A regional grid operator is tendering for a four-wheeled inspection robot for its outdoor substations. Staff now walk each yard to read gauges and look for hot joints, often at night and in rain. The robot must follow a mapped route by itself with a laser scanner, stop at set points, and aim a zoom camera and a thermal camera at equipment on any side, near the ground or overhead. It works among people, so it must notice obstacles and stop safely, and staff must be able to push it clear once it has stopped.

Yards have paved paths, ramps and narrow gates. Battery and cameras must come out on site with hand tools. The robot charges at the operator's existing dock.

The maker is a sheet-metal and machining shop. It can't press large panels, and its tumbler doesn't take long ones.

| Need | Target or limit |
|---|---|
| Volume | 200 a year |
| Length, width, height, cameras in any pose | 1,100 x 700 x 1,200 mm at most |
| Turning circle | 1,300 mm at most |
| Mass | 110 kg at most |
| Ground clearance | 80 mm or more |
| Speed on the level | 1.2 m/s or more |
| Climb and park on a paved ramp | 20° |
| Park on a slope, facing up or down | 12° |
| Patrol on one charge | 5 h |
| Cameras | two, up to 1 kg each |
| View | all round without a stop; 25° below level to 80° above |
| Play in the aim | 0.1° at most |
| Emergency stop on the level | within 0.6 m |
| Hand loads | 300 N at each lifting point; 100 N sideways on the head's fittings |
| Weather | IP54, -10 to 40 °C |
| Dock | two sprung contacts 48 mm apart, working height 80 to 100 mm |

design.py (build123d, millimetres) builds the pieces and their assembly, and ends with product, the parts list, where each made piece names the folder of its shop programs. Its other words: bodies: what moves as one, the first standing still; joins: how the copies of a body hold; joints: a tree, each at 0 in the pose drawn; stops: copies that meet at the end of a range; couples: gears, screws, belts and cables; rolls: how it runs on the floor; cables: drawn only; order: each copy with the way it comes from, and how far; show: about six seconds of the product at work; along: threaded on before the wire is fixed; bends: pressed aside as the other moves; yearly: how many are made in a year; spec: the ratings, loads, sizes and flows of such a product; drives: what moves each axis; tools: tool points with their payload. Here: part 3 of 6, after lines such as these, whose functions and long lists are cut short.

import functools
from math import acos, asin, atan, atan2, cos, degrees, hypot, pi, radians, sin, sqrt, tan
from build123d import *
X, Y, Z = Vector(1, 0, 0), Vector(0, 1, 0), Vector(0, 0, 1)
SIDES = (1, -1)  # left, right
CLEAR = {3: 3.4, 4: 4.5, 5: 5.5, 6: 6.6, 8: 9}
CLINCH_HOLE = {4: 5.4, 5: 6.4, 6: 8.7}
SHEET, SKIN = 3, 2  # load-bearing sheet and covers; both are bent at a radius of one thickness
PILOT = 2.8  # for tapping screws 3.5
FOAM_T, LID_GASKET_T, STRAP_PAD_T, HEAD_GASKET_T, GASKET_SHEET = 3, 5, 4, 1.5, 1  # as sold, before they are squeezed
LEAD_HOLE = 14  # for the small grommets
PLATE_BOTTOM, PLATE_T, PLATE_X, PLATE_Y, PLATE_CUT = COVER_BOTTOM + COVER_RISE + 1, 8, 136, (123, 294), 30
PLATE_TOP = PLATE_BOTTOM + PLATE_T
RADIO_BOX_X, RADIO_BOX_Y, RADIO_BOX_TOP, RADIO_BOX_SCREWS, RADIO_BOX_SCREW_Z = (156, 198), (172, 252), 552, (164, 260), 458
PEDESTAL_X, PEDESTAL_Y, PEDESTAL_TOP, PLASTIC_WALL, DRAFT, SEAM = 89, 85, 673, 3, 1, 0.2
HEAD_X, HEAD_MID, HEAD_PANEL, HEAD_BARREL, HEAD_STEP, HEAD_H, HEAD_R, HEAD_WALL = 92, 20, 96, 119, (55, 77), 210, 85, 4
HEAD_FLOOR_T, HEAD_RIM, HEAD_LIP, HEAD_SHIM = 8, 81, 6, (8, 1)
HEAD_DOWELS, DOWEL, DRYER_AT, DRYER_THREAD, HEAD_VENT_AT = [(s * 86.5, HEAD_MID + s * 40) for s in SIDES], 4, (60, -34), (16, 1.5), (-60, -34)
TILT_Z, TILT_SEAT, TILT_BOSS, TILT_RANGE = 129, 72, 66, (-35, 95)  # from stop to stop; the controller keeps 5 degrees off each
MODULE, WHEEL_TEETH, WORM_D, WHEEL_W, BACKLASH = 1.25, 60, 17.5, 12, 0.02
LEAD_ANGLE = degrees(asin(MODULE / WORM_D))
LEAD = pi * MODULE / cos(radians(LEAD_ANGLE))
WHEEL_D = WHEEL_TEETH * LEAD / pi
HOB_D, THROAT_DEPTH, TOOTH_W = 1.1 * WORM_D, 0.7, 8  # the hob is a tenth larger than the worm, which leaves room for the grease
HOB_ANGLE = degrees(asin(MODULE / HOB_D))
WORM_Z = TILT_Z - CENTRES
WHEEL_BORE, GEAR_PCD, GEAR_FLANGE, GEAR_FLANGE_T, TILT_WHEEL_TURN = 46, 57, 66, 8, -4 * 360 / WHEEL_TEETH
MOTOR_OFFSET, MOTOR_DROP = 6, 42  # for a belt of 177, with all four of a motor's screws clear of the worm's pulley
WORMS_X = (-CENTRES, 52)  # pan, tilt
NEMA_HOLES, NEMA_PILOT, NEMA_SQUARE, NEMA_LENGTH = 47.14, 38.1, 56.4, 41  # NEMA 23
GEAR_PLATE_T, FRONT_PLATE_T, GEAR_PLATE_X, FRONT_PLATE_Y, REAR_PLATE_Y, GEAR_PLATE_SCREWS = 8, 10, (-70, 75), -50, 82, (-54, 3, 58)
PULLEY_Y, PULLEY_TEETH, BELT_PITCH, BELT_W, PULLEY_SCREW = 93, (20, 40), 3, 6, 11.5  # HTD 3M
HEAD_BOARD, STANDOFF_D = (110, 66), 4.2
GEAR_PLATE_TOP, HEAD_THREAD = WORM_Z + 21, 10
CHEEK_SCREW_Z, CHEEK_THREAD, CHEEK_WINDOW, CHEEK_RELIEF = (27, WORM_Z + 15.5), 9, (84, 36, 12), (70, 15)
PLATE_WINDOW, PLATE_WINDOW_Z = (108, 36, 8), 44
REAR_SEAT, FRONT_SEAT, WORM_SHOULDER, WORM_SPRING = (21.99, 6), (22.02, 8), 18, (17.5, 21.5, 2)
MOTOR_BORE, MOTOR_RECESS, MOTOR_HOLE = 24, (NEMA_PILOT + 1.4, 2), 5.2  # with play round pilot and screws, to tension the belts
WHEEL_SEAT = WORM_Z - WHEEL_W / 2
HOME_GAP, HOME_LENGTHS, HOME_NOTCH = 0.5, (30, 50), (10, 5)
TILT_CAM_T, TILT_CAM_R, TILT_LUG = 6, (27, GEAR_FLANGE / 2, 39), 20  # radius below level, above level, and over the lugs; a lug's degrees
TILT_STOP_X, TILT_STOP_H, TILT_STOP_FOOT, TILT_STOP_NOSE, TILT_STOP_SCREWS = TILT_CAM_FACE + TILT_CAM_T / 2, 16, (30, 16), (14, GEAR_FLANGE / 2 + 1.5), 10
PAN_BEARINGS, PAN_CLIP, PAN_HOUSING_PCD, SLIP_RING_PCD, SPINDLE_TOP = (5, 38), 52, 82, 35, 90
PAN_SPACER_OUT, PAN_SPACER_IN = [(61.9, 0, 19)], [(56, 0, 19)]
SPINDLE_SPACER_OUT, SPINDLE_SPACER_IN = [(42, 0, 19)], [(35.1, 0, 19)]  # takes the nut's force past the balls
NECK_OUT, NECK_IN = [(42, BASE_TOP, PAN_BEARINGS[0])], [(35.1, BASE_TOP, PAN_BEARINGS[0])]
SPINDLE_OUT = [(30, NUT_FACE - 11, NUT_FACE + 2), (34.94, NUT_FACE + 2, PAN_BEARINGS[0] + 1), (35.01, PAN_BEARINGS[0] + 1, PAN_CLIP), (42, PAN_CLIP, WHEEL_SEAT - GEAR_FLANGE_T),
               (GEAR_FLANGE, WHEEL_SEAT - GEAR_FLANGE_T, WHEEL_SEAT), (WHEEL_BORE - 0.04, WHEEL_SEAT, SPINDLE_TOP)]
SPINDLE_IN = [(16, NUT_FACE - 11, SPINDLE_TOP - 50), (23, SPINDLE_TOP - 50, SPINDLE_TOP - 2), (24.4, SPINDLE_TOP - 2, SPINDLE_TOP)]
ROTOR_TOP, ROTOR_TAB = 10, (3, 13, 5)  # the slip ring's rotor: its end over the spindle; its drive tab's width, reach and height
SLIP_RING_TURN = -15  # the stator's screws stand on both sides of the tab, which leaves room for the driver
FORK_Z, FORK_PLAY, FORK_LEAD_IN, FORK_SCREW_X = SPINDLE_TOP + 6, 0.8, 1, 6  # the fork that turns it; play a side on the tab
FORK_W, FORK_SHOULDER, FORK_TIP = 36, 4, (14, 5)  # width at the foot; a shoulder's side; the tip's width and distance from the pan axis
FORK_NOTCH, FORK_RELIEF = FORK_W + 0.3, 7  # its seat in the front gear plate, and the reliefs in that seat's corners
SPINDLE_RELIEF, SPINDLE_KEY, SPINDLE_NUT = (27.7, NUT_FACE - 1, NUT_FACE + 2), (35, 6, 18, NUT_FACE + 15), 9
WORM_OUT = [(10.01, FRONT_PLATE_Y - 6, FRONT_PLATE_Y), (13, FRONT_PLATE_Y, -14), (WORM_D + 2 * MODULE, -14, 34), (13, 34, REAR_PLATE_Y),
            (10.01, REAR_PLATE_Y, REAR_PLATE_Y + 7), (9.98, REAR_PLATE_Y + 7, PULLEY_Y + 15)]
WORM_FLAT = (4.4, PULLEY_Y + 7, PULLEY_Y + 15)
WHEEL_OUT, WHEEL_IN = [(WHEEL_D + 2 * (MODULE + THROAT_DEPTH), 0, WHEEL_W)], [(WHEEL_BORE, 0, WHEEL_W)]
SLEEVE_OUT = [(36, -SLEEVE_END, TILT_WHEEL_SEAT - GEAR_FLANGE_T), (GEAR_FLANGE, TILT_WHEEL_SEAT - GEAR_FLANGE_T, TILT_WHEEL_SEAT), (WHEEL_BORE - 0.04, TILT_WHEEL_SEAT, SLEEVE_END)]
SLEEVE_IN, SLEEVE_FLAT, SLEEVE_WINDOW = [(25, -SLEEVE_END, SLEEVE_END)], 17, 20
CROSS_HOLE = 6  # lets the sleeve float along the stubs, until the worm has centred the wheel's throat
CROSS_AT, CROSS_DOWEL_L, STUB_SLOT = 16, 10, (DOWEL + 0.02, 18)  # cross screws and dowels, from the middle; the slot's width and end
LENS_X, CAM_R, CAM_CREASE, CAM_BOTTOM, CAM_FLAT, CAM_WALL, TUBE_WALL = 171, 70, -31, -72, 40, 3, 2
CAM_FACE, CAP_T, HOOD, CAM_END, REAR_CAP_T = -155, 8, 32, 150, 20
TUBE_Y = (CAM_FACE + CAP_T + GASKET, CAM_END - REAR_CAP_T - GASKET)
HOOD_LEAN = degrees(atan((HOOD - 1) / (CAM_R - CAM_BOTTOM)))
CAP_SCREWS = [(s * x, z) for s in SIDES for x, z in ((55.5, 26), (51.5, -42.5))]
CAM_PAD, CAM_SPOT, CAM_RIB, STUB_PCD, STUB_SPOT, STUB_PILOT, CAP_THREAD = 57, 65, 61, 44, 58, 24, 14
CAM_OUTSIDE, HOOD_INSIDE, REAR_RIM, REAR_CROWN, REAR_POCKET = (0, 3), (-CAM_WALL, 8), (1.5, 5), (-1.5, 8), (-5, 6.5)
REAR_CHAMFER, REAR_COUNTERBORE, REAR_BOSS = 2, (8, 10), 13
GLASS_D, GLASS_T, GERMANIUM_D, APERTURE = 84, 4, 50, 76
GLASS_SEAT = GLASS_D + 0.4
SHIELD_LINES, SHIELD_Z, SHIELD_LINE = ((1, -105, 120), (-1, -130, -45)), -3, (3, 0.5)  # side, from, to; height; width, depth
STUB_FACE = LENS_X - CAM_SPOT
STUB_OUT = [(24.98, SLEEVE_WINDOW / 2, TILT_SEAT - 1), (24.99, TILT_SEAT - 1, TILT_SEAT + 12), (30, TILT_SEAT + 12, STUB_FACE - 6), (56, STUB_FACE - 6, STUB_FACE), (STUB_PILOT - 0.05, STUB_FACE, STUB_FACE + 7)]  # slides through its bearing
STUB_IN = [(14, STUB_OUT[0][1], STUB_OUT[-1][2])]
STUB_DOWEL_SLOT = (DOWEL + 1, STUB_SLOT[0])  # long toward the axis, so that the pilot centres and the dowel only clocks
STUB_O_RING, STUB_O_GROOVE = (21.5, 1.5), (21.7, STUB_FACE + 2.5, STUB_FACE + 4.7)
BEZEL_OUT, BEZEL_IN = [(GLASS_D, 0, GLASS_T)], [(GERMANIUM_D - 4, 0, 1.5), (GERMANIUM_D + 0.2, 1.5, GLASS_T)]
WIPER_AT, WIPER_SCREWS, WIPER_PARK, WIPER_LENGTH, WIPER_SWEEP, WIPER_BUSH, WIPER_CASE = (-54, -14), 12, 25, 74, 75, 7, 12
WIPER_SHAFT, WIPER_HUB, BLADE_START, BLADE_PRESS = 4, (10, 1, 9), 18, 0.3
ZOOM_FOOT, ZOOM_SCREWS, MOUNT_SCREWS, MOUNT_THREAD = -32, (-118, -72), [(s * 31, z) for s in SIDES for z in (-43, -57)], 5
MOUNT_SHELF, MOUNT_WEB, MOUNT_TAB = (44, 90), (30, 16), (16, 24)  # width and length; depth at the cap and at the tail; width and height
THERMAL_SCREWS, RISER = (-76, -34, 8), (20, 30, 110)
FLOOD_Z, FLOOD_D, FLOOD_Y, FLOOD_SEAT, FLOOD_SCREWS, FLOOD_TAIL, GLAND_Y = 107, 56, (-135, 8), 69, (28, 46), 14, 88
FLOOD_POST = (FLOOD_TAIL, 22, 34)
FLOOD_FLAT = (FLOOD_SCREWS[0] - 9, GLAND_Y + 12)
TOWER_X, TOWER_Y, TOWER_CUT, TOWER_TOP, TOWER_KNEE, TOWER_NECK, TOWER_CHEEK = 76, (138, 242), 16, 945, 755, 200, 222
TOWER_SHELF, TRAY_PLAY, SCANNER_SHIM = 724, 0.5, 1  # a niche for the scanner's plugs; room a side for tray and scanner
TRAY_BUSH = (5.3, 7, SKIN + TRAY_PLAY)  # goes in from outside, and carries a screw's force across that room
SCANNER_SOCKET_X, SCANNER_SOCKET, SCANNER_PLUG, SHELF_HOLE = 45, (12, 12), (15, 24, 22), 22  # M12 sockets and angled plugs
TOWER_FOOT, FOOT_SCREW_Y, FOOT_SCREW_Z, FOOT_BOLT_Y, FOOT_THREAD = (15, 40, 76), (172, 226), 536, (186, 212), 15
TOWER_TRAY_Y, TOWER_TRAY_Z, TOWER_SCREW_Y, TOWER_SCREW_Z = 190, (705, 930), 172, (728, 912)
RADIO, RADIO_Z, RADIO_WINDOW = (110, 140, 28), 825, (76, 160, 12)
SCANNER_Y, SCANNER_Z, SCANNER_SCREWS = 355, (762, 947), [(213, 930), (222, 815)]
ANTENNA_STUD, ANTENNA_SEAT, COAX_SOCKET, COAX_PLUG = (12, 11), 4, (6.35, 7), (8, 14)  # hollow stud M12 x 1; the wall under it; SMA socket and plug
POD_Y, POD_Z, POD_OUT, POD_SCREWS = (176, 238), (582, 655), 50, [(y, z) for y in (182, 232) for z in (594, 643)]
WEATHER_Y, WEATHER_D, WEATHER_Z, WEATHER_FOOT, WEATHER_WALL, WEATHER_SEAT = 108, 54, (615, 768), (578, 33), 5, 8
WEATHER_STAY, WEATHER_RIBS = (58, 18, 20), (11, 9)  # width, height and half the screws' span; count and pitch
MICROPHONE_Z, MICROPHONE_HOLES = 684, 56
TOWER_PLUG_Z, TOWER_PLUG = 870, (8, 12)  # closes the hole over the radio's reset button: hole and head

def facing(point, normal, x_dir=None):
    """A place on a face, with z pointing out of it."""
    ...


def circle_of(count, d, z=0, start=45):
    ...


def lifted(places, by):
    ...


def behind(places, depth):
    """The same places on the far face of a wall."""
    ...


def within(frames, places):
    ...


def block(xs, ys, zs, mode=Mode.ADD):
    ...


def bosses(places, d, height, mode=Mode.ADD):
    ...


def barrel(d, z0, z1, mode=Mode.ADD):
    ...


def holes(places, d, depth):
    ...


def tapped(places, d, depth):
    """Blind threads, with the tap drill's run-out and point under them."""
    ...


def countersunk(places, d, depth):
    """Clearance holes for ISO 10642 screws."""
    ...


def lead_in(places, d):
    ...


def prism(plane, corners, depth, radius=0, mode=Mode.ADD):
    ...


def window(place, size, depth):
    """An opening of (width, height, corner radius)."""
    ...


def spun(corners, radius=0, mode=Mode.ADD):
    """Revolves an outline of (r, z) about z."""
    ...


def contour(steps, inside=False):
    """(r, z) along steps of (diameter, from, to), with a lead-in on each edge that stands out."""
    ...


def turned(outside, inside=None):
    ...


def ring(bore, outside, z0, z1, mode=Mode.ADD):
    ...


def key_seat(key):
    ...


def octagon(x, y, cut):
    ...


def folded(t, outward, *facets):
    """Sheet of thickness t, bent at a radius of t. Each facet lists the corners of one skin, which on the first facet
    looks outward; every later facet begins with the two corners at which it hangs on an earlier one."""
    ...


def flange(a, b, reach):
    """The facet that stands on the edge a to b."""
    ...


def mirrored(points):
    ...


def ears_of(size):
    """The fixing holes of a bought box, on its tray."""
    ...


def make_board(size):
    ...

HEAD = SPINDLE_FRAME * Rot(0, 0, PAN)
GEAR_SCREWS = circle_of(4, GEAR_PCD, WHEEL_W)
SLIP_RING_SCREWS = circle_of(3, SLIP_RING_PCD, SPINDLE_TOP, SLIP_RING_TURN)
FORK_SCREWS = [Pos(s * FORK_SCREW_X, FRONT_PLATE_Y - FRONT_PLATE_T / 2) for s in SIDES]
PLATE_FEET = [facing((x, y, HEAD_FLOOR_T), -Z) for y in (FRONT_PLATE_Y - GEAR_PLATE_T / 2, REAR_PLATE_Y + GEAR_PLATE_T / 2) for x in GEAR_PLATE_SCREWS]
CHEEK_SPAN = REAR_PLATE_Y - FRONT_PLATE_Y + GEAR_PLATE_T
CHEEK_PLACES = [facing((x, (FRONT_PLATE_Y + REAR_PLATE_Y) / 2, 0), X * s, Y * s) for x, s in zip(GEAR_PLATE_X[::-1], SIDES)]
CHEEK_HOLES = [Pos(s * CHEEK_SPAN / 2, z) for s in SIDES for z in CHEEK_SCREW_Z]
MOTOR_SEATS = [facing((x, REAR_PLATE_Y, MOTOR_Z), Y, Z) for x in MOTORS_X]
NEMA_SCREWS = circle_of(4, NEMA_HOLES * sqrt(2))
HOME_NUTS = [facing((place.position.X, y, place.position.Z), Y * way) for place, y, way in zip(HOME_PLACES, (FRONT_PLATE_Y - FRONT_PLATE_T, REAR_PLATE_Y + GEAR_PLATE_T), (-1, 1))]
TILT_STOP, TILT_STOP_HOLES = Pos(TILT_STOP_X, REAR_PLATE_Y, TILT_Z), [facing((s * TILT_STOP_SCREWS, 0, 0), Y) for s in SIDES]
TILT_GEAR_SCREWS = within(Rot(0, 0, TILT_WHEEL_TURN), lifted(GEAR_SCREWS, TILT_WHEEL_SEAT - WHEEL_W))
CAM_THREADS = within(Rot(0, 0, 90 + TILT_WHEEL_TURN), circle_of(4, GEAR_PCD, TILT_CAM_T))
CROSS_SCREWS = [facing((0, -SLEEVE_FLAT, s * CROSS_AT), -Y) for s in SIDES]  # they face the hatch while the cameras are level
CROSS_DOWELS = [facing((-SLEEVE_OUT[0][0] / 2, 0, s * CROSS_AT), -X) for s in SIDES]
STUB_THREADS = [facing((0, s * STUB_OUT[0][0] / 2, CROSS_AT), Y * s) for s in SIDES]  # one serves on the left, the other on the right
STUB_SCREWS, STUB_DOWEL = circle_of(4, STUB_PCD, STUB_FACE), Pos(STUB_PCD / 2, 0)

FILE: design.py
def make_pan_spacer():
    with BuildPart() as spacer:
        turned(PAN_SPACER_OUT, PAN_SPACER_IN)
    return spacer.part


def make_spindle_spacer():
    with BuildPart() as spacer:
        turned(SPINDLE_SPACER_OUT, SPINDLE_SPACER_IN)
    return spacer.part


def make_neck():
    with BuildPart() as neck:
        turned(NECK_OUT, NECK_IN)
    return neck.part


def make_spindle():
    with BuildPart() as spindle:
        turned(SPINDLE_OUT, SPINDLE_IN)
        ring(SPINDLE_RELIEF[0], 32, *SPINDLE_RELIEF[1:], Mode.SUBTRACT)
        key_seat(SPINDLE_KEY)
        holes(lifted(GEAR_SCREWS, WHEEL_SEAT - WHEEL_W), 4, GEAR_FLANGE_T)
        with BuildSketch(Plane.XY.offset(WHEEL_SEAT)):  # the home notch
            with Locations((0, -GEAR_FLANGE / 2 - HOME_NOTCH[0] + HOME_NOTCH[1])):
                SlotOverall(2 * HOME_NOTCH[0], HOME_NOTCH[0], rotation=90)
        extrude(amount=-GEAR_FLANGE_T, mode=Mode.SUBTRACT)
        tapped(SLIP_RING_SCREWS, 4, 8)
    return spindle.part


WORM_ROOT = WORM_D / 2 - 1.25 * MODULE
WORM_GAP = LEAD / 2 + BACKLASH - 2.5 * MODULE * tan(radians(20))  # the groove's width at its root


def make_worm():
    """Single start, right hand; its groove faces +x at z = 0."""
    _, z0, z1 = WORM_OUT[2]
    depth = 2.25 * MODULE + 0.3
    wide = WORM_GAP / 2 + depth * tan(radians(20))
    with BuildPart() as worm:
        turned(WORM_OUT)
        block((WORM_FLAT[0], 6), (-4, 4), WORM_FLAT[1:], Mode.SUBTRACT)
        section = Face(Wire.make_polygon([(WORM_ROOT, 0, -WORM_GAP / 2), (WORM_ROOT + depth, 0, -wide), (WORM_ROOT + depth, 0, wide), (WORM_ROOT, 0, WORM_GAP / 2)]))
        turn = sweep(section, Edge.make_helix(LEAD, LEAD, WORM_D / 2), is_frenet=True, mode=Mode.PRIVATE)
        for k in range(int(z0 / LEAD) - 2, int(z1 / LEAD) + 2):
            add(Pos(0, 0, k * LEAD) * turn, mode=Mode.SUBTRACT)
    return worm.part


def hob_rise(z):
    """How much higher the hob's pitch circle lies at z from the wheel's middle plane."""
    return HOB_D / 2 - sqrt(HOB_D ** 2 / 4 - z ** 2)


def wheel_rim():
    """(r, z) from face to face: the step down to the rim, its side and land, the throat's arc by three points, and back."""
    r, middle, hollow, step = WHEEL_OUT[0][0] / 2, WHEEL_W / 2, HOB_D / 2 - MODULE, (WHEEL_W - TOOTH_W) / 2
    half = [(GEAR_FLANGE / 2, middle), (GEAR_FLANGE / 2 + step, TOOTH_W / 2), (r, TOOTH_W / 2), (r, sqrt(hollow ** 2 - (hollow - THROAT_DEPTH) ** 2))]
    return [(at, middle - z) for at, z in half] + [(r - THROAT_DEPTH, middle)] + [(at, middle + z) for at, z in half[::-1]]


def tooth_gap(z):
    """The section through the gap that follows +x, at z from the middle plane."""
    r, rise, pressure = WHEEL_D / 2, hob_rise(z), atan(tan(radians(20)) / cos(radians(LEAD_ANGLE)))
    involute = lambda angle: tan(angle) - angle
    half = lambda at: (LEAD / 2 + BACKLASH - 2 * rise * tan(pressure)) / WHEEL_D - involute(pressure) + involute(acos(r * cos(pressure) / at))
    middle = pi / WHEEL_TEETH + z * tan(radians(HOB_ANGLE)) / r
    a, b = ([Vector(at, 0, WHEEL_W / 2 + z).rotate(Axis.Z, degrees(middle + s * half(at))) for at in (r + rise + k * MODULE for k in (-1.25, 0, 1.25))] for s in SIDES)
    return Face(Wire([Edge.make_three_point_arc(*a), Edge.make_line(a[2], b[2]), Edge.make_three_point_arc(*b[::-1]), Edge.make_line(b[0], a[0])]))


def make_worm_wheel():
    """Throated: its right-handed teeth wrap round the worm and bear on a line across the rim. In the middle plane a tooth points along +x."""
    rim, bore = wheel_rim(), contour(WHEEL_IN, True)
    with BuildPart() as wheel:
        with BuildSketch(Plane.XZ):
            with BuildLine():
                ThreePointArc(*rim[3:6])
                Polyline(*rim[5:], *bore[::-1], *rim[:4])
            make_face()
        revolve(axis=Axis.Z)
        gap = loft([tooth_gap(k * (TOOTH_W + 1) / 8) for k in range(-4, 5)], mode=Mode.PRIVATE)
        with PolarLocations(0, WHEEL_TEETH):
            add(gap, mode=Mode.SUBTRACT)
        holes(GEAR_SCREWS, CLEAR[4], WHEEL_W)
    return wheel.part


def worm_seats(y, way):
    return [facing((x, y, WORM_Z), Y * way) for x in WORMS_X]


def in_plate(places, y):
    return [place for place in places if abs(place.position.Y - y) < GEAR_PLATE_T]


def gear_plate_outline(ear):
    """Seen from the front; the ear carries the tilt stop."""
    with BuildSketch() as outline:
        with Locations((sum(GEAR_PLATE_X) / 2, (HEAD_FLOOR_T + GEAR_PLATE_TOP) / 2)):
            Rectangle(GEAR_PLATE_X[1] - GEAR_PLATE_X[0], GEAR_PLATE_TOP - HEAD_FLOOR_T)
        if ear:
            with Locations((TILT_STOP_X, GEAR_PLATE_TOP)):
                Rectangle(TILT_STOP_FOOT[0], 2 * (TILT_Z - GEAR_PLATE_TOP) + TILT_STOP_H)
            fillet([corner for corner in outline.vertices() if abs(corner.Y - GEAR_PLATE_TOP) < 0.01 and abs(corner.X - TILT_STOP_X) < TILT_STOP_FOOT[0]], 8)
    return outline.sketch


def gear_plate(y, way, t, seat):
    """Stands on the head's floor and holds one bearing of each worm, in its face at y, which looks along way."""
    extrude(Plane.XZ.offset(-y) * gear_plate_outline(way < 0), t, dir=Y * -way)
    holes(worm_seats(y, way), *seat)
    holes(worm_seats(y, way), WORM_SHOULDER, t)
    lead_in(worm_seats(y, way), seat[0])
    tapped(in_plate(PLATE_FEET, y), 4, HEAD_THREAD)
    tapped(in_plate(within(CHEEK_PLACES, CHEEK_HOLES), y), 4, CHEEK_THREAD)


def fork_notch():
    """Seen from the front: the notch and its two reliefs, which run out over the plate's top edge."""
    height = GEAR_PLATE_TOP - FORK_Z + FORK_RELIEF
    with BuildSketch() as notch:
        with Locations((0, FORK_Z + height / 2)):
            RectangleRounded(FORK_NOTCH, height, FORK_RELIEF)
    with BuildSketch() as reliefs:
        with Locations(*[(s * (FORK_NOTCH - FORK_RELIEF) / 2, (FORK_Z + GEAR_PLATE_TOP) / 2) for s in SIDES]):
            SlotCenterToCenter(GEAR_PLATE_TOP - FORK_Z, FORK_RELIEF, rotation=90)
    return [notch.face(), *reliefs.faces()]


def make_front_gear_plate():
    with BuildPart() as plate:
        gear_plate(FRONT_PLATE_Y, 1, FRONT_PLATE_T, FRONT_SEAT)
        with BuildSketch(Plane.XZ.offset(-FRONT_PLATE_Y)):
            with Locations((sum(GEAR_PLATE_X) / 2, PLATE_WINDOW_Z)):
                RectangleRounded(*PLATE_WINDOW)
        extrude(amount=FRONT_PLATE_T, mode=Mode.SUBTRACT)
        holes(HOME_NUTS[:1], 5, FRONT_PLATE_T)
        for cut in fork_notch():
            extrude(Plane.XZ.offset(-FRONT_PLATE_Y) * cut, FRONT_PLATE_T, dir=-Y, mode=Mode.SUBTRACT)
        tapped(lifted(FORK_SCREWS, FORK_Z), 4, HEAD_THREAD)
    return plate.part


def make_slip_ring_fork():
    """Turns the slip ring's rotor with the head, so that the leads carry no torque; the tab floats in its slot, so that the rotor runs on its own bearings.
    It slides through the front gear plate's notch until its shoulders meet the plate."""
    (tab, reach, _), (tip, gap), face, side = ROTOR_TAB, FORK_TIP, FRONT_PLATE_Y - FRONT_PLATE_T, FORK_W / 2
    half = [(side + FORK_SHOULDER, face - FORK_SHOULDER), (side + FORK_SHOULDER, face), (side, face), (side, FRONT_PLATE_Y), (tip / 2, -gap)]
    with BuildPart() as fork:
        with BuildSketch() as outline:
            Polygon(*half, *[(-x, y) for x, y in half[::-1]], align=None)
            fillet([corner for corner in outline.vertices() if abs(abs(corner.X) - side) > 0.1], 1)
            SlotCenterToCenter(2 * reach, tab + 2 * FORK_PLAY, rotation=90, mode=Mode.SUBTRACT)
            chamfer([corner for corner in outline.vertices().group_by(Axis.Y)[-1] if abs(corner.X) < tab], FORK_LEAD_IN)
        extrude(amount=SHEET)
        holes(lifted(FORK_SCREWS, SHEET), CLEAR[4], SHEET)
    return fork.part


def make_rear_gear_plate():
    with BuildPart() as plate:
        gear_plate(REAR_PLATE_Y, -1, GEAR_PLATE_T, REAR_SEAT)
        holes(lifted(MOTOR_SEATS, GEAR_PLATE_T), MOTOR_BORE, GEAR_PLATE_T)
        holes(behind(MOTOR_SEATS, 0), *MOTOR_RECESS)
        holes(lifted(within(MOTOR_SEATS, NEMA_SCREWS), GEAR_PLATE_T), MOTOR_HOLE, GEAR_PLATE_T)
        holes(lifted(within(TILT_STOP, TILT_STOP_HOLES), GEAR_PLATE_T), CLEAR[4], GEAR_PLATE_T)
        holes(HOME_NUTS[1:], 5, GEAR_PLATE_T)
    return plate.part

def make_tilt_stop():
    """The cam's lugs meet its nose from above and from below; the tilt home switch looks through it."""
    (foot, depth), (nose, radius) = TILT_STOP_FOOT, TILT_STOP_NOSE
    reach = REAR_PLATE_Y - HEAD_MID - radius
    half = [(foot / 2, 0), (foot / 2, -depth), (nose / 2, -depth), (nose / 2, -reach)]
    with BuildPart() as stop:
        prism(Plane.XY.offset(-TILT_STOP_H / 2), half + [(-x, y) for x, y in half[::-1]], TILT_STOP_H, 1)
        holes([facing((0, 0, 0), Y)], CLEAR[5], reach)
        tapped(TILT_STOP_HOLES, 4, HEAD_THREAD)
    return stop.part


def make_tilt_cam():
    """Its +x points to the switch when the cameras are level. It is low while they look down and high while they look up,
    so the switch tells which way home lies. Its threads take the worm wheel's screws."""
    low, high, lug = TILT_CAM_R
    on_face = lambda end, r: TILT_RANGE[end] + (2 * end - 1) * degrees(asin(TILT_STOP_H / 2 / r))
    arcs = [(high, 0, on_face(1, high)), (lug, on_face(1, lug), on_face(1, lug) + TILT_LUG), (high, on_face(1, lug) + TILT_LUG, 360 + on_face(0, lug) - TILT_LUG),
            (lug, on_face(0, lug) - TILT_LUG, on_face(0, lug)), (low, on_face(0, low), 0)]
    with BuildPart() as cam:
        with BuildSketch():
            with BuildLine():
                rims = [CenterArc((0, 0), r, start, end - start) for r, start, end in arcs]
                for rim, following in zip(rims, rims[1:] + rims[:1]):
                    Line(rim @ 1, following @ 0)
            make_face()
            Circle(SLEEVE_OUT[0][0] / 2 + 0.1, mode=Mode.SUBTRACT)
        extrude(amount=TILT_CAM_T)
        holes(CAM_THREADS, 4, TILT_CAM_T)
    return cam.part


def make_gear_cheek():
    """Two of them close the gear plates to a box, which takes the worms' thrust."""
    low, (relief, depth) = HEAD_FLOOR_T + 1, CHEEK_RELIEF
    with BuildPart() as cheek:
        with BuildSketch() as outline:
            with Locations((0, (low + GEAR_PLATE_TOP) / 2)):
                Rectangle(CHEEK_SPAN + 12, GEAR_PLATE_TOP - low)
            with Locations((0, GEAR_PLATE_TOP)):  # clears the tilt bearing's boss
                Rectangle(relief, 2 * depth, mode=Mode.SUBTRACT)
            fillet(outline.vertices(), 4)
            with Locations((0, (low + GEAR_PLATE_TOP - depth) / 2)):
                RectangleRounded(*CHEEK_WINDOW, mode=Mode.SUBTRACT)
        extrude(amount=SHEET)
        countersunk(lifted(CHEEK_HOLES, SHEET), 4, SHEET)
    return cheek.part


def make_head_board():
    return make_board(HEAD_BOARD)


def make_tilt_sleeve():
    """Its +x points up, its +y to the front."""
    with BuildPart() as sleeve:
        turned(SLEEVE_OUT, SLEEVE_IN)
        holes(TILT_GEAR_SCREWS, CLEAR[4], GEAR_FLANGE_T)
        block((-10, 10), (-20, -SLEEVE_FLAT), (-CROSS_AT - 5, CROSS_AT + 5), Mode.SUBTRACT)
        holes(CROSS_SCREWS, CROSS_HOLE, 8)
        holes(CROSS_DOWELS, DOWEL, 8)
        holes([facing((18, 0, 0), X)], SLEEVE_WINDOW, 18)
    return sleeve.part


def make_tilt_stub():
    """A slot in its flange takes the housing's dowel, and one in its end slides over a dowel in the sleeve, so that both cameras look the same way.
    It is pushed in by hand until its shoulder meets the bearing, and one cross screw clamps it."""
    with BuildPart() as stub:
        turned(STUB_OUT, STUB_IN)
        ring(STUB_O_GROOVE[0], STUB_PILOT, *STUB_O_GROOVE[1:], Mode.SUBTRACT)
        holes(STUB_SCREWS, CLEAR[5], 6)
        holes(STUB_THREADS, 5, STUB_OUT[0][0] / 2)
        with BuildSketch(Plane(facing((0, 0, STUB_SLOT[1] / 2), -X, Z))):
            SlotCenterToCenter(STUB_SLOT[1], STUB_SLOT[0])
        extrude(amount=SLEEVE_FLAT, mode=Mode.SUBTRACT)
        with BuildSketch(Plane(STUB_DOWEL).offset(STUB_FACE)):
            SlotOverall(*STUB_DOWEL_SLOT)
        extrude(amount=STUB_OUT[-2][1] - STUB_FACE, mode=Mode.SUBTRACT)
    return stub.part


def make_stepper():
    with BuildPart() as motor:
        prism(Plane.XY, octagon(NEMA_SQUARE / 2, NEMA_SQUARE / 2, 2), -8)
        prism(Plane.XY.offset(-8), octagon(NEMA_SQUARE / 2, NEMA_SQUARE / 2, 11), 8 - NEMA_LENGTH)
        barrel(NEMA_PILOT, 0, 1.6)
        barrel(6.45, 4 - NEMA_LENGTH, 2, Mode.SUBTRACT)
        holes(NEMA_SCREWS, 4, 8)
    return motor.part


def make_d_shaft(d, z0, z1, flat_from):
    with BuildPart() as shaft:
        barrel(d, z0, z1)
        block((d / 2 - 0.5, d), (-d, d), (flat_from, z1), Mode.SUBTRACT)
    return shaft.part


def pulley_r(teeth):
    return teeth * BELT_PITCH / (2 * pi) - 0.38


def make_pulley(teeth, bore, hub):
    with BuildPart() as pulley:
        barrel(2 * pulley_r(teeth), 0, BELT_W + 2)
        holes(circle_of(teeth, 2 * pulley_r(teeth) - 0.4, BELT_W + 2), 1.8, BELT_W + 2)
        bosses([Pos(0, 0, z) for z in (0, BELT_W + 1.2)], 2 * pulley_r(teeth) + 4, 0.8)
        barrel(hub, BELT_W + 2, 15)
        barrel(bore, 0, 15, Mode.SUBTRACT)
        holes([facing((hub / 2, 0, PULLEY_SCREW), X)], 4, hub / 2)
    return pulley.part


def make_belt():
    """From the worm's pulley at the origin to the motor's along +x; its teeth aren't drawn."""
    span, (small, large) = hypot(MOTOR_OFFSET, MOTOR_DROP), map(pulley_r, PULLEY_TEETH)
    lean = asin((large - small) / span)
    with BuildPart() as belt:
        for grow, mode in ((1.2, Mode.ADD), (0, Mode.SUBTRACT)):
            touch = lambda x, r, s: (x + (r + grow) * sin(lean), s * (r + grow) * cos(lean))
            with BuildSketch():
                with BuildLine():
                    ThreePointArc(touch(0, large, 1), (-large - grow, 0), touch(0, large, -1))
                    ThreePointArc(touch(span, small, 1), (span + small + grow, 0), touch(span, small, -1))
                    for s in SIDES:
                        Line(touch(0, large, s), touch(span, small, s))
                make_face()
            extrude(amount=BELT_W, mode=mode)
    return belt.part


def make_slip_ring():
    """Capsule slip ring, 22 mm, with a sealed rotor."""
    with BuildPart() as capsule:
        barrel(22, -42, 0)
        barrel(44.5, 0, 2.4)
        barrel(7.9, -30, 2.4, Mode.SUBTRACT)
        barrel(12.1, -30, -5, Mode.SUBTRACT)
        holes(circle_of(3, SLIP_RING_PCD, 2.4, SLIP_RING_TURN), CLEAR[4], 2.4)
    return capsule.part


def make_slip_ring_rotor():
    """Its drive tab points ahead, away from the leads."""
    tab, reach, height = ROTOR_TAB
    with BuildPart() as rotor:
        barrel(7.8, -20, ROTOR_TOP)
        barrel(12, -29.9, -5.1)
        with BuildSketch(Plane.XY.offset(ROTOR_TOP)):
            with Locations((0, -reach / 2)):
                SlotOverall(reach, tab, rotation=90)
        extrude(amount=-height)
    return rotor.part


def make_lock_nut():
    with BuildPart() as nut:
        spun([(15, 0), (19, 0), (22.5, 2), (22.5, SPINDLE_NUT), (15, SPINDLE_NUT)])
        with PolarLocations(22.5, 4):
            Box(4, 5, 2 * SPINDLE_NUT, mode=Mode.SUBTRACT)
    return nut.part


# ======================================================================== Camera housings
CAMERAS = [HEAD * Pos(s * LENS_X, HEAD_MID, TILT_Z) for s in SIDES]  # thermal, zoom
WIPER_PLACE = facing((WIPER_AT[0], CAM_FACE, WIPER_AT[1]), -Y, X)
WIPER_HOLES = behind([Pos(0, s * WIPER_SCREWS) for s in SIDES], CAP_T)
WIPER_ARM = WIPER_PLACE * Rot(0, 0, -WIPER_PARK)
WIPER_SET = facing((WIPER_HUB[0] / 2, 0, sum(WIPER_HUB[1:]) / 2), X)
MOUNT_PLACES = [facing((x, CAM_FACE + CAP_T, z), Y) for x, z in MOUNT_SCREWS]
ZOOM_PLACES = [facing((0, y, ZOOM_FOOT), -Z) for y in ZOOM_SCREWS]
THERMAL_PLACES = [facing((0, y, CAM_BOTTOM), -Z) for y in THERMAL_SCREWS]
FLOOD_FEET = [Pos(0, y, FLOOD_SEAT) for y in FLOOD_SCREWS]
FLOOD_EARS = lifted(FLOOD_FEET, FLOOD_POST[1] + FLOOD_TAIL)


def across(y):
    """The plane across a housing at y; it looks forward."""
    return Plane.XZ.offset(-y)


def cap_places(y, way):
    return [facing((x, y, z), Y * way) for x, z in CAP_SCREWS]


@functools.cache
def housing_outline(grow, radius):
    """Round above, with two bevels and a flat below."""
    with BuildSketch() as outline:
        with BuildLine():
            ThreePointArc((CAM_R, 0), (0, CAM_R), (-CAM_R, 0))
            Polyline((CAM_R, 0), (CAM_R, CAM_CREASE), (CAM_FLAT, CAM_BOTTOM), (-CAM_FLAT, CAM_BOTTOM), (-CAM_R, CAM_CREASE), (-CAM_R, 0))
        make_face()
        if grow:
            offset(amount=grow, kind=Kind.INTERSECTION, mode=Mode.REPLACE)
        fillet([corner for corner in outline.vertices() if corner.Y < -1], radius)
    return outline.sketch


@functools.cache
def tube_section(side):
    """The extrusion: four ribs for the caps' screws, one along the top, and a pad on the side toward the head."""
    with BuildSketch() as room:
        add(housing_outline(-TUBE_WALL, 2))
        with Locations(*[(x + (1 if x > 0 else -1), z) for x, z in CAP_SCREWS]):
            Circle(7, mode=Mode.SUBTRACT)
        with Locations((-side * (CAM_PAD + 10), 0)):
            Rectangle(20, 2 * CAM_R, mode=Mode.SUBTRACT)
        with Locations((0, CAM_RIB + 6)):
            RectangleRounded(24, 12, 2, mode=Mode.SUBTRACT)
    void = room.faces().sort_by(SortBy.AREA)[-1].outer_wire().offset_2d(-1).offset_2d(1)  # rounds its corners
    with BuildSketch() as section:
        add(housing_outline(*CAM_OUTSIDE))
        add(Face(void), mode=Mode.SUBTRACT)
    return section.sketch


def stub_seat(side):
    return facing((-side * CAM_SPOT, 0, 0), X * -side, Z)


def camera_tube(side):
    extrude(across(TUBE_Y[1]) * tube_section(side), TUBE_Y[1] - TUBE_Y[0], dir=-Y)
    spot = stub_seat(side)
    bosses([spot], STUB_SPOT, CAM_R - CAM_SPOT, Mode.SUBTRACT)
    holes([spot], STUB_PILOT, CAM_SPOT - CAM_PAD)
    lead_in([spot], STUB_PILOT)
    holes(within(spot, circle_of(4, STUB_PCD)), 5, CAM_SPOT - CAM_PAD)
    holes([spot * STUB_DOWEL], DOWEL, CAM_SPOT - CAM_PAD)
    tapped(cap_places(TUBE_Y[0], -1) + cap_places(TUBE_Y[1], 1), 4, CAP_THREAD)


def make_thermal_tube():
    with BuildPart() as tube:
        camera_tube(1)
        for side, y0, y1 in SHIELD_LINES:
            with BuildSketch(Plane.YZ.offset(side * CAM_R)):
                with Locations(((y0 + y1) / 2, SHIELD_Z)):
                    SlotOverall(y1 - y0, SHIELD_LINE[0])
            extrude(amount=SHIELD_LINE[1], both=True, mode=Mode.SUBTRACT)
        holes(THERMAL_PLACES, CLEAR[5], TUBE_WALL)
    return tube.part


def make_zoom_tube():
    with BuildPart() as tube:
        camera_tube(-1)
        block((-20, 20), FLOOD_FLAT, (FLOOD_SEAT, CAM_R), Mode.SUBTRACT)
        holes(FLOOD_FEET, 5, FLOOD_SEAT - CAM_RIB)
        holes([Pos(0, GLAND_Y, FLOOD_SEAT)], 12, FLOOD_SEAT - CAM_RIB)
    return tube.part


HOOD_PLANE = Plane(origin=(0, CAM_FACE - HOOD, CAM_R), x_dir=X, z_dir=(0, -cos(radians(HOOD_LEAN)), -sin(radians(HOOD_LEAN))))


def front_cap():
    extrude(across(CAM_FACE + CAP_T) * housing_outline(*CAM_OUTSIDE), CAP_T + HOOD + 1, dir=-Y)
    extrude(across(CAM_FACE) * housing_outline(*HOOD_INSIDE), HOOD + 1, dir=-Y, mode=Mode.SUBTRACT)
    split(bisect_by=HOOD_PLANE, keep=Keep.BOTTOM)
    holes([across(CAM_FACE).location], GLASS_SEAT, GLASS_T)
    holes([across(CAM_FACE).location], APERTURE, CAP_T)
    countersunk(cap_places(CAM_FACE, -1), 4, CAP_T)


def make_thermal_cap():
    with BuildPart() as cap:
        front_cap()
    return cap.part


def make_zoom_cap():
    with BuildPart() as cap:
        front_cap()
        holes([WIPER_PLACE], WIPER_BUSH, CAP_T)
        tapped(MOUNT_PLACES + within(WIPER_PLACE, WIPER_HOLES), 3, MOUNT_THREAD)  # blind, from inside
    return cap.part


@functools.cache
def rear_pocket():
    """It leaves a wall for the gasket and a boss round each screw."""
    with BuildSketch() as pocket:
        add(housing_outline(*REAR_POCKET))
        with Locations(*CAP_SCREWS):
            Circle(REAR_BOSS / 2, mode=Mode.SUBTRACT)
    return Face(pocket.faces().sort_by(SortBy.AREA)[-1].outer_wire().offset_2d(-REAR_POCKET[1]).offset_2d(REAR_POCKET[1]))  # rounds its corners


def make_rear_cap():
    with BuildPart() as cap:
        extrude(across(CAM_END) * housing_outline(*REAR_CROWN), REAR_CAP_T, dir=-Y)
        chamfer(cap.faces().sort_by(Axis.Y)[-1].edges(), REAR_CHAMFER)
        extrude(across(CAM_END - REAR_CAP_T) * housing_outline(*REAR_RIM), CAP_T, dir=Y)
        extrude(across(CAM_END - REAR_CAP_T) * rear_pocket(), REAR_CAP_T - CAM_WALL, dir=Y, mode=Mode.SUBTRACT)
        holes(cap_places(CAM_END, 1), CLEAR[4], REAR_CAP_T)
        holes(cap_places(CAM_END, 1), *REAR_COUNTERBORE)
    return cap.part


def make_cap_gasket():
    with BuildPart() as gasket:
        with BuildSketch() as outline:
            add(housing_outline(-4, 4))
            with Locations(*CAP_SCREWS):
                Circle(5.5, mode=Mode.SUBTRACT)
        extrude(housing_outline(*CAM_OUTSIDE), GASKET_SHEET, dir=Z)
        extrude(outline.faces().sort_by(SortBy.AREA)[-1], GASKET_SHEET, dir=Z, mode=Mode.SUBTRACT)
        holes([Pos(x, y, GASKET_SHEET) for x, y in CAP_SCREWS], CLEAR[4], GASKET_SHEET)
    return gasket.part


def make_bezel():
    with BuildPart() as bezel:
        turned(BEZEL_OUT, BEZEL_IN)
    return bezel.part


def make_zoom_mount():
    """A channel under the camera."""
    (w, l), (deep, shallow), (tab, tab_h), y = MOUNT_SHELF, MOUNT_WEB, MOUNT_TAB, CAM_FACE + CAP_T + SKIN
    web = [(y, ZOOM_FOOT), (y + l, ZOOM_FOOT), (y + l, ZOOM_FOOT - shallow), (y + tab, ZOOM_FOOT - deep), (y, ZOOM_FOOT - deep)]
    with BuildPart() as mount:
        folded(SKIN, Z, flange((-w / 2, y + SKIN, ZOOM_FOOT), (w / 2, y + SKIN, ZOOM_FOOT), Y * (l - SKIN)), *[[(s * w / 2, *corner) for corner in web] for s in SIDES],
               *[flange((s * w / 2, y, ZOOM_FOOT - deep), (s * w / 2, y, ZOOM_FOOT - deep + tab_h), X * s * tab) for s in SIDES])
        holes(lifted(MOUNT_PLACES + ZOOM_PLACES, SKIN), CLEAR[3], SKIN)
    return mount.part


def make_zoom_camera():
    with BuildPart() as camera:
        block((-25, 25), (-128, -45), (ZOOM_FOOT, 28))
        bosses([across(-128).location], 48, 16)
        holes([across(-144).location], 42, 2)
        block((-8, 8), (-45, -41), (-5, 5))
        holes(ZOOM_PLACES, 3, 8)
    return camera.part


def make_thermal_riser():
    w, h, l = RISER
    with BuildPart() as riser:
        block((-w / 2, w / 2), (THERMAL_SCREWS[1] - l / 2, THERMAL_SCREWS[1] + l / 2), (0, h))
        holes([Pos(0, y, h) for y in THERMAL_SCREWS], CLEAR[5], h)
    return riser.part


def make_thermal_camera():
    foot = CAM_BOTTOM + TUBE_WALL + RISER[1]
    with BuildPart() as camera:
        prism(across(25), octagon(34, -foot, 8), 120)
        bosses([across(-95).location], 58, 48)
        holes([across(-143).location], 46, 2)
        block((-8, 8), (25, 29), (-5, 5))
        holes(lifted(THERMAL_PLACES, CAM_BOTTOM - foot), 5, 10)
    return camera.part


def make_wiper_motor():
    """Stands behind the cap, with its sealed bush through it."""
    with BuildPart() as motor:
        block((-8, 10), (-15, 15), (-CAP_T - WIPER_CASE, -CAP_T))
        bosses([Pos(1, 0, -CAP_T - 46)], 17, 46 - WIPER_CASE)
        barrel(WIPER_BUSH - 0.1, -CAP_T, 0)
        barrel(WIPER_SHAFT + 0.1, -CAP_T - 12, 0, Mode.SUBTRACT)
        holes(lifted(WIPER_HOLES, WIPER_CASE), CLEAR[3], WIPER_CASE)
    return motor.part


def make_wiper_arm():
    """Lies along +y; a set screw in its hub bears on the shaft's flat."""
    with BuildPart() as arm:
        ring(WIPER_SHAFT + 0.02, *WIPER_HUB)
        holes([WIPER_SET], 3, WIPER_HUB[0] / 2)
        block((-2, 2), (3, WIPER_LENGTH - 16), (6, 8))
        block((-1.5, 1.5), (BLADE_START, WIPER_LENGTH), (3, 6))
    return arm.part


def make_wiper_blade():
    """Drawn unbent, so its lip reaches into the window that it presses on."""
    with BuildPart() as blade:
        prism(across(WIPER_LENGTH), [(-1.5, 3), (-0.4, -BLADE_PRESS), (0.4, -BLADE_PRESS), (1.5, 3)], WIPER_LENGTH - BLADE_START)
    return blade.part


def make_flood_post():
    w, h, l = FLOOD_POST
    with BuildPart() as post:
        block((-w / 2, w / 2), [sum(FLOOD_SCREWS) / 2 + s * l / 2 for s in SIDES], (FLOOD_SEAT, FLOOD_SEAT + h))
        holes(lifted(FLOOD_FEET, h), CLEAR[5], h)
    return post.part


def make_flood_lamp():
    front, back = FLOOD_Y
    with BuildPart() as lamp:
        bosses([facing((0, back, FLOOD_Z), -Y)], FLOOD_D - 3, back - front - 20)
        fillet(lamp.faces().sort_by(Axis.Y)[-1].edges(), 10)
        bosses([facing((0, front + 20, FLOOD_Z), -Y)], FLOOD_D, 20)
        holes([facing((0, front, FLOOD_Z), -Y)], FLOOD_D - 9, 5)
        block((-FLOOD_TAIL / 2, FLOOD_TAIL / 2), (back - 5, FLOOD_SCREWS[1] + 8), [FLOOD_SEAT + FLOOD_POST[1] + z for z in (0, FLOOD_TAIL)])
        holes(FLOOD_EARS, CLEAR[5], FLOOD_TAIL)
    return lamp.part


def make_flood_lens():
    with BuildPart() as lens:
        barrel(FLOOD_D - 9, 0, 2)
        bosses(circle_of(4, 24, 2), 14, 1)
    return lens.part


# ======================================================================== Tower
TOWER_IN = TOWER_X - SKIN
FOOT_PLACES = [Pos(s * (TOWER_IN - TOWER_FOOT[0] / 2), sum(FOOT_SCREW_Y) / 2, PLATE_TOP) for s in SIDES]
FOOT_SIDE_HOLES = [facing((TOWER_FOOT[0] / 2, y - sum(FOOT_SCREW_Y) / 2, FOOT_SCREW_Z - PLATE_TOP), X) for y in FOOT_SCREW_Y]
FOOT_SOLE_HOLES = [facing((0, y - sum(FOOT_SCREW_Y) / 2, 0), -Z) for y in FOOT_BOLT_Y]
FOOT_BOLTS = [Pos(place.position.X, y, PLATE_BOTTOM) for place in FOOT_PLACES for y in FOOT_BOLT_Y]
WEATHER_PLACES = [facing((s * WEATHER_FOOT[1], TOWER_Y[0], WEATHER_FOOT[0] + 16), -Y) for s in SIDES]
WEATHER_SCREWS = [facing((s * 12, WEATHER_Y, WEATHER_Z[0]), -Z) for s in SIDES]
MICROPHONE_PLACE = facing((0, TOWER_Y[1], MICROPHONE_Z), Y, X)
MICROPHONE_SCREWS = [Pos(s * MICROPHONE_HOLES / 2, 0) for s in SIDES]
RADIO_PLACE = facing((0, TOWER_TRAY_Y - SHEET, RADIO_Z), -Y, -X)
POD_PLACES = [facing((s * TOWER_X, sum(POD_Y) / 2, sum(POD_Z) / 2), X * s, Y * s) for s in SIDES]
TOWER_PLUG_PLACE = facing((0, TOWER_Y[0], TOWER_PLUG_Z), -Y)
SHELL_LEADS = POD_PLACES + [facing((0, TOWER_Y[0], WEATHER_FOOT[0] + 16), -Y)]
SHELF_ENTRY = Pos(0, (TOWER_NECK + TOWER_Y[1]) / 2, TOWER_SHELF)
SCANNER_X = TOWER_IN - SCANNER_SHIM
SCANNER_SOCKETS = [facing((s * SCANNER_SOCKET_X, SHELF_ENTRY.position.Y, SCANNER_Z[0]), -Z, X * -s) for s in (-1, 1)]  # supply, data
WEATHER_STAY_PLACES = [facing((s * WEATHER_STAY[2], TOWER_Y[0], WEATHER_Z[1] + WEATHER_STAY[1] - 6), -Y) for s in SIDES]
WEATHER_TOP_SCREWS = [Pos(s * WEATHER_STAY[2], WEATHER_Y, WEATHER_Z[1]) for s in SIDES]
WEATHER_THREADS = within(Pos(0, -WEATHER_Y, -WEATHER_Z[0]), WEATHER_SCREWS + WEATHER_TOP_SCREWS)
POD_HOLES = [Pos(y - sum(POD_Y) / 2, z - sum(POD_Z) / 2) for y, z in POD_SCREWS]
POD_ANTENNA = facing((0, (POD_Z[1] - POD_Z[0]) / 2, POD_OUT - 20), Y)
ANTENNAS = within(POD_PLACES, [POD_ANTENNA]) + [Pos(sum(RADIO_BOX_X) / 2, sum(RADIO_BOX_Y) / 2, RADIO_BOX_TOP)]


def on_tower_sides(spots):
    return [facing((s * TOWER_X, y, z), X * s) for s in SIDES for y, z in spots]


FOOT_SCREWS = on_tower_sides([(y, FOOT_SCREW_Z) for y in FOOT_SCREW_Y])
TOWER_TRAY_SCREWS = on_tower_sides([(TOWER_SCREW_Y, z) for z in TOWER_SCREW_Z])


def make_tower_shell():
    (front, back), x = TOWER_Y, TOWER_X - TOWER_CUT
    side = [(TOWER_X, y, z) for y, z in ((front + TOWER_CUT, PLATE_TOP), (front + TOWER_CUT, TOWER_TOP), (TOWER_CHEEK, TOWER_TOP), (back, TOWER_KNEE), (back, PLATE_TOP))]
    bevel = flange((x, front, PLATE_TOP), (x, front, TOWER_TOP), (X + Y) * TOWER_CUT)
    with BuildPart() as shell:
        folded(SKIN, -Y, flange((-x, front, PLATE_TOP), (x, front, PLATE_TOP), Z * (TOWER_TOP - PLATE_TOP)), bevel, mirrored(bevel), side, mirrored(side))
        holes(FOOT_SCREWS, CLEAR[5], SKIN)
        holes(TOWER_TRAY_SCREWS, TRAY_BUSH[1] + 0.4, SKIN)
        holes(on_tower_sides(SCANNER_SCREWS), CLEAR[6], SKIN)
        holes(within(POD_PLACES, POD_HOLES) + WEATHER_PLACES + WEATHER_STAY_PLACES, PILOT, SKIN)
        holes(SHELL_LEADS, LEAD_HOLE, SKIN)
        holes([TOWER_PLUG_PLACE], TOWER_PLUG[0], SKIN)
    return shell.part


def make_tower_back():
    """Back wall, shelf, the wall behind the scanner, and roof."""
    (front, back), x = TOWER_Y, TOWER_IN
    level = lambda y, z: [(-x, y, z), (x, y, z)]
    roof = [*level(TOWER_NECK, TOWER_TOP), *[(s * u, front + v, TOWER_TOP) for s, u, v in ((1, x, TOWER_CUT + 1.5), (1, x - TOWER_CUT + 0.5, SKIN), (-1, x - TOWER_CUT + 0.5, SKIN), (-1, x, TOWER_CUT + 1.5))]]
    with BuildPart() as panel:
        folded(SKIN, Y, flange(*level(back, PLATE_TOP), Z * (TOWER_SHELF - PLATE_TOP)), flange(*level(back, TOWER_SHELF), Y * (TOWER_NECK - back)),
               flange(*level(TOWER_NECK, TOWER_SHELF), Z * (TOWER_TOP - TOWER_SHELF)), roof)
        holes(within(MICROPHONE_PLACE, MICROPHONE_SCREWS), PILOT, SKIN)
        holes([MICROPHONE_PLACE], LEAD_HOLE, SKIN)
        holes([SHELF_ENTRY], SHELF_HOLE, SKIN)
    return panel.part


def make_tower_foot():
    w, h, l = TOWER_FOOT
    with BuildPart() as foot:
        block((-w / 2, w / 2), (-l / 2, l / 2), (0, h))
        holes(FOOT_SIDE_HOLES, 5, w)
        tapped(FOOT_SOLE_HOLES, 6, FOOT_THREAD)
    return foot.part


def make_radio_tray():
    (low, high), x = TOWER_TRAY_Z, TOWER_IN - TRAY_PLAY
    with BuildPart() as plate:
        folded(SHEET, Y, flange((-x, TOWER_TRAY_Y, low), (x, TOWER_TRAY_Y, low), Z * (high - low)),
               *[flange((s * x, TOWER_TRAY_Y, low), (s * x, TOWER_TRAY_Y, high), Y * -28) for s in SIDES])
        holes(lifted(TOWER_TRAY_SCREWS, -SKIN - TRAY_PLAY), CLINCH_HOLE[5], SHEET)
        holes(within(RADIO_PLACE, ears_of(RADIO)), CLINCH_HOLE[4], SHEET)
        window(RADIO_PLACE, RADIO_WINDOW, SHEET)
    return plate.part


def make_antenna_pod():
    w, h = POD_Y[1] - POD_Y[0], POD_Z[1] - POD_Z[0]
    with BuildPart() as pod:
        block((12 - w / 2, w / 2 - 12), (-h / 2, h / 2), (0, POD_OUT))
        fillet(pod.edges().group_by(Axis.Z)[-1], 2)
        block((-w / 2, w / 2), (-h / 2, h / 2), (0, PLASTIC_WALL))
        block((10 - w / 2, w / 2 - 10), (h / 2 - PLASTIC_WALL, h / 2), (0, POD_OUT + 2))  # the lip under the antenna
        block((15 - w / 2, w / 2 - 15), (PLASTIC_WALL - h / 2, h / 2 - ANTENNA_SEAT), (0, POD_OUT - PLASTIC_WALL), Mode.SUBTRACT)
        holes(lifted(POD_HOLES, PLASTIC_WALL), 4, PLASTIC_WALL)
        holes([POD_ANTENNA], ANTENNA_STUD[0] + 0.4, ANTENNA_SEAT)
    return pod.part


def make_antenna():
    """A whip with two phasing coils, which needs no ground plane. Its foot seals on the wall, and its hollow stud ends in a coaxial socket."""
    coil = lambda start: [(r, start + 4 * k + z) for k in range(7) for r, z in ((1.2, 0), (3, 0.7), (3, 2), (1.2, 2.7))]
    with BuildPart() as whip:
        spun([(0, 0), (11, 0), (11, 4), (9, 4), (9, 12), (7, 12), (7, 16), (4, 32), (1.2, 32), *coil(45), *coil(135), (1.2, 216), (3.5, 218), (3.5, 223), (0, 225)])
        hexagon(19, 5, 11)
        barrel(ANTENNA_STUD[0], -ANTENNA_STUD[1], 0)
        barrel(COAX_SOCKET[0], -ANTENNA_STUD[1] - COAX_SOCKET[1], -ANTENNA_STUD[1])
    return whip.part


def make_coax_plug():
    with BuildPart() as plug:
        hexagon(COAX_PLUG[0], 0, COAX_SOCKET[1] + 1)
        barrel(COAX_PLUG[0] / 2, 0, COAX_PLUG[1])
        barrel(COAX_SOCKET[0], 0, COAX_SOCKET[1], Mode.SUBTRACT)
    return plug.part


def make_weather_foot():
    low, front, back = WEATHER_FOOT[0], WEATHER_Y - 20, TOWER_Y[0]
    with BuildPart() as foot:
        block((-24, 24), (front, back), (low, WEATHER_Z[0]))
        fillet(foot.edges().filter_by(Axis.Z).group_by(Axis.Y)[0], 3)
        block((-WEATHER_FOOT[1] - 7, WEATHER_FOOT[1] + 7), (back - WEATHER_WALL, back), (low, WEATHER_Z[0]))
        block((WEATHER_WALL - 24, 24 - WEATHER_WALL), (front + WEATHER_WALL, back), (low, WEATHER_Z[0] - WEATHER_SEAT), Mode.SUBTRACT)
        holes(lifted(WEATHER_PLACES, WEATHER_WALL), 4, WEATHER_WALL)
        holes(lifted(WEATHER_SCREWS, WEATHER_SEAT), CLEAR[4], WEATHER_SEAT)
        holes([Pos(0, WEATHER_Y, WEATHER_Z[0])], 10, WEATHER_SEAT)
    return foot.part


def make_weather_sensor():
    r, h, (count, pitch) = WEATHER_D / 2, WEATHER_Z[1] - WEATHER_Z[0], WEATHER_RIBS
    louvres = [(r - inset, 20 + k * pitch + z) for k in range(count) for inset, z in ((4, 0), (1, 0), (1, 2), (4, 6))]
    with BuildPart() as sensor:
        spun([(0, 0), (r, 0), (r, 12), (r - 4, 12), *louvres, (r - 4, h - 26), (r, h - 26), (r, h - 22), (r - 1, h - 22), (r - 1, h - 4), (r + 2, h - 4), (r + 2, h), (0, h)])
        holes(WEATHER_THREADS, 4, 9)
    return sensor.part


def make_weather_stay():
    """Steadies the sensor's top against the tower."""
    (w, h, _), back = WEATHER_STAY, TOWER_Y[0]
    edge = (-w / 2, back, WEATHER_Z[1]), (w / 2, back, WEATHER_Z[1])
    with BuildPart() as stay:
        folded(SKIN, -Z, flange(*edge, Y * (WEATHER_Y - w / 2 - back)), flange(*edge, Z * h))
        holes(lifted(WEATHER_TOP_SCREWS, SKIN), CLEAR[4], SKIN)
        holes(lifted(WEATHER_STAY_PLACES, SKIN), 4, SKIN)
    return stay.part

SCANNER_SLOT, SCANNER_BACK, SCANNER_CORNER = (SCANNER_Z[0] + 78, SCANNER_Z[1] - 10), TOWER_Y[1] + 8, 24
SCANNER_THREADS = lifted(on_tower_sides(SCANNER_SCREWS), -SKIN - SCANNER_SHIM)


def scanner_window(back, below, above, mode):
    """The round-cornered slot for the optics, right across; drawn in by so much on its three sides."""
    front, low, high = SCANNER_BACK + back, SCANNER_SLOT[0] + below, SCANNER_SLOT[1] - above
    prism(Plane.YZ.offset(-SCANNER_X - 1), [(front, low), (2 * SCANNER_Y, low), (2 * SCANNER_Y, high), (front, high)], 2 * SCANNER_X + 2, SCANNER_CORNER - back, mode)


def make_scanner():
    x = SCANNER_X
    with BuildPart() as scanner:
        block((-x, x), (TOWER_NECK + 0.5, SCANNER_Y), SCANNER_Z)
        fillet(scanner.edges().filter_by(Axis.Z).group_by(Axis.Y)[-1], 55)
        chamfer([edge for edge in scanner.faces().sort_by(Axis.Z)[0].edges() if edge.center().Y > TOWER_NECK + 1], 5)
        scanner_window(0, 0, 0, Mode.SUBTRACT)
        holes(SCANNER_THREADS, 6, 12)
        bosses(SCANNER_SOCKETS, *SCANNER_SOCKET)
    return scanner.part


def make_scanner_plug():
    """Its lead leaves along +x."""
    d, height, reach = SCANNER_PLUG
    with BuildPart() as plug:
        barrel(d, 0, height)
        bosses([facing((0, 0, height - d / 2), X)], d - 5, reach)
        barrel(SCANNER_SOCKET[0], 0, SCANNER_SOCKET[1], Mode.SUBTRACT)
    return plug.part


def make_scanner_hood():
    """The dark optics hood: a cone between two rims."""
    (low, high), back, x = SCANNER_SLOT, SCANNER_BACK, SCANNER_X
    with BuildPart() as hood:
        block((-x, x), (back, SCANNER_Y), SCANNER_SLOT)
        fillet(hood.edges().filter_by(Axis.Z).group_by(Axis.Y)[-1], 55)
        scanner_window(14, 14, 18, Mode.SUBTRACT)
        with Locations((0, SCANNER_Y - 72, low + 14)):
            Cone(66, 56, high - low - 32, align=(Align.CENTER, Align.CENTER, Align.MIN))
        scanner_window(0, 0, 0, Mode.INTERSECT)
    return hood.part


def make_microphone():
    with BuildPart() as dome:
        barrel(45, 0, 27)
        fillet(dome.faces().sort_by(Axis.Z)[-1].edges(), 18)
        barrel(MICROPHONE_HOLES + 10, 0, 3)
        barrel(LEAD_HOLE + 8, 0, 3, Mode.SUBTRACT)
        holes(lifted(MICROPHONE_SCREWS, 3), 4, 3)
    return dome.part


# ======================================================================== Standard and bought small parts
def hexagon(across_flats, z0, z1, mode=Mode.ADD):
    with BuildSketch(Plane.XY.offset(z0)) as section:
        RegularPolygon(across_flats / 2, 6, major_radius=False)
    extrude(section.sketch, z1 - z0, mode=mode)
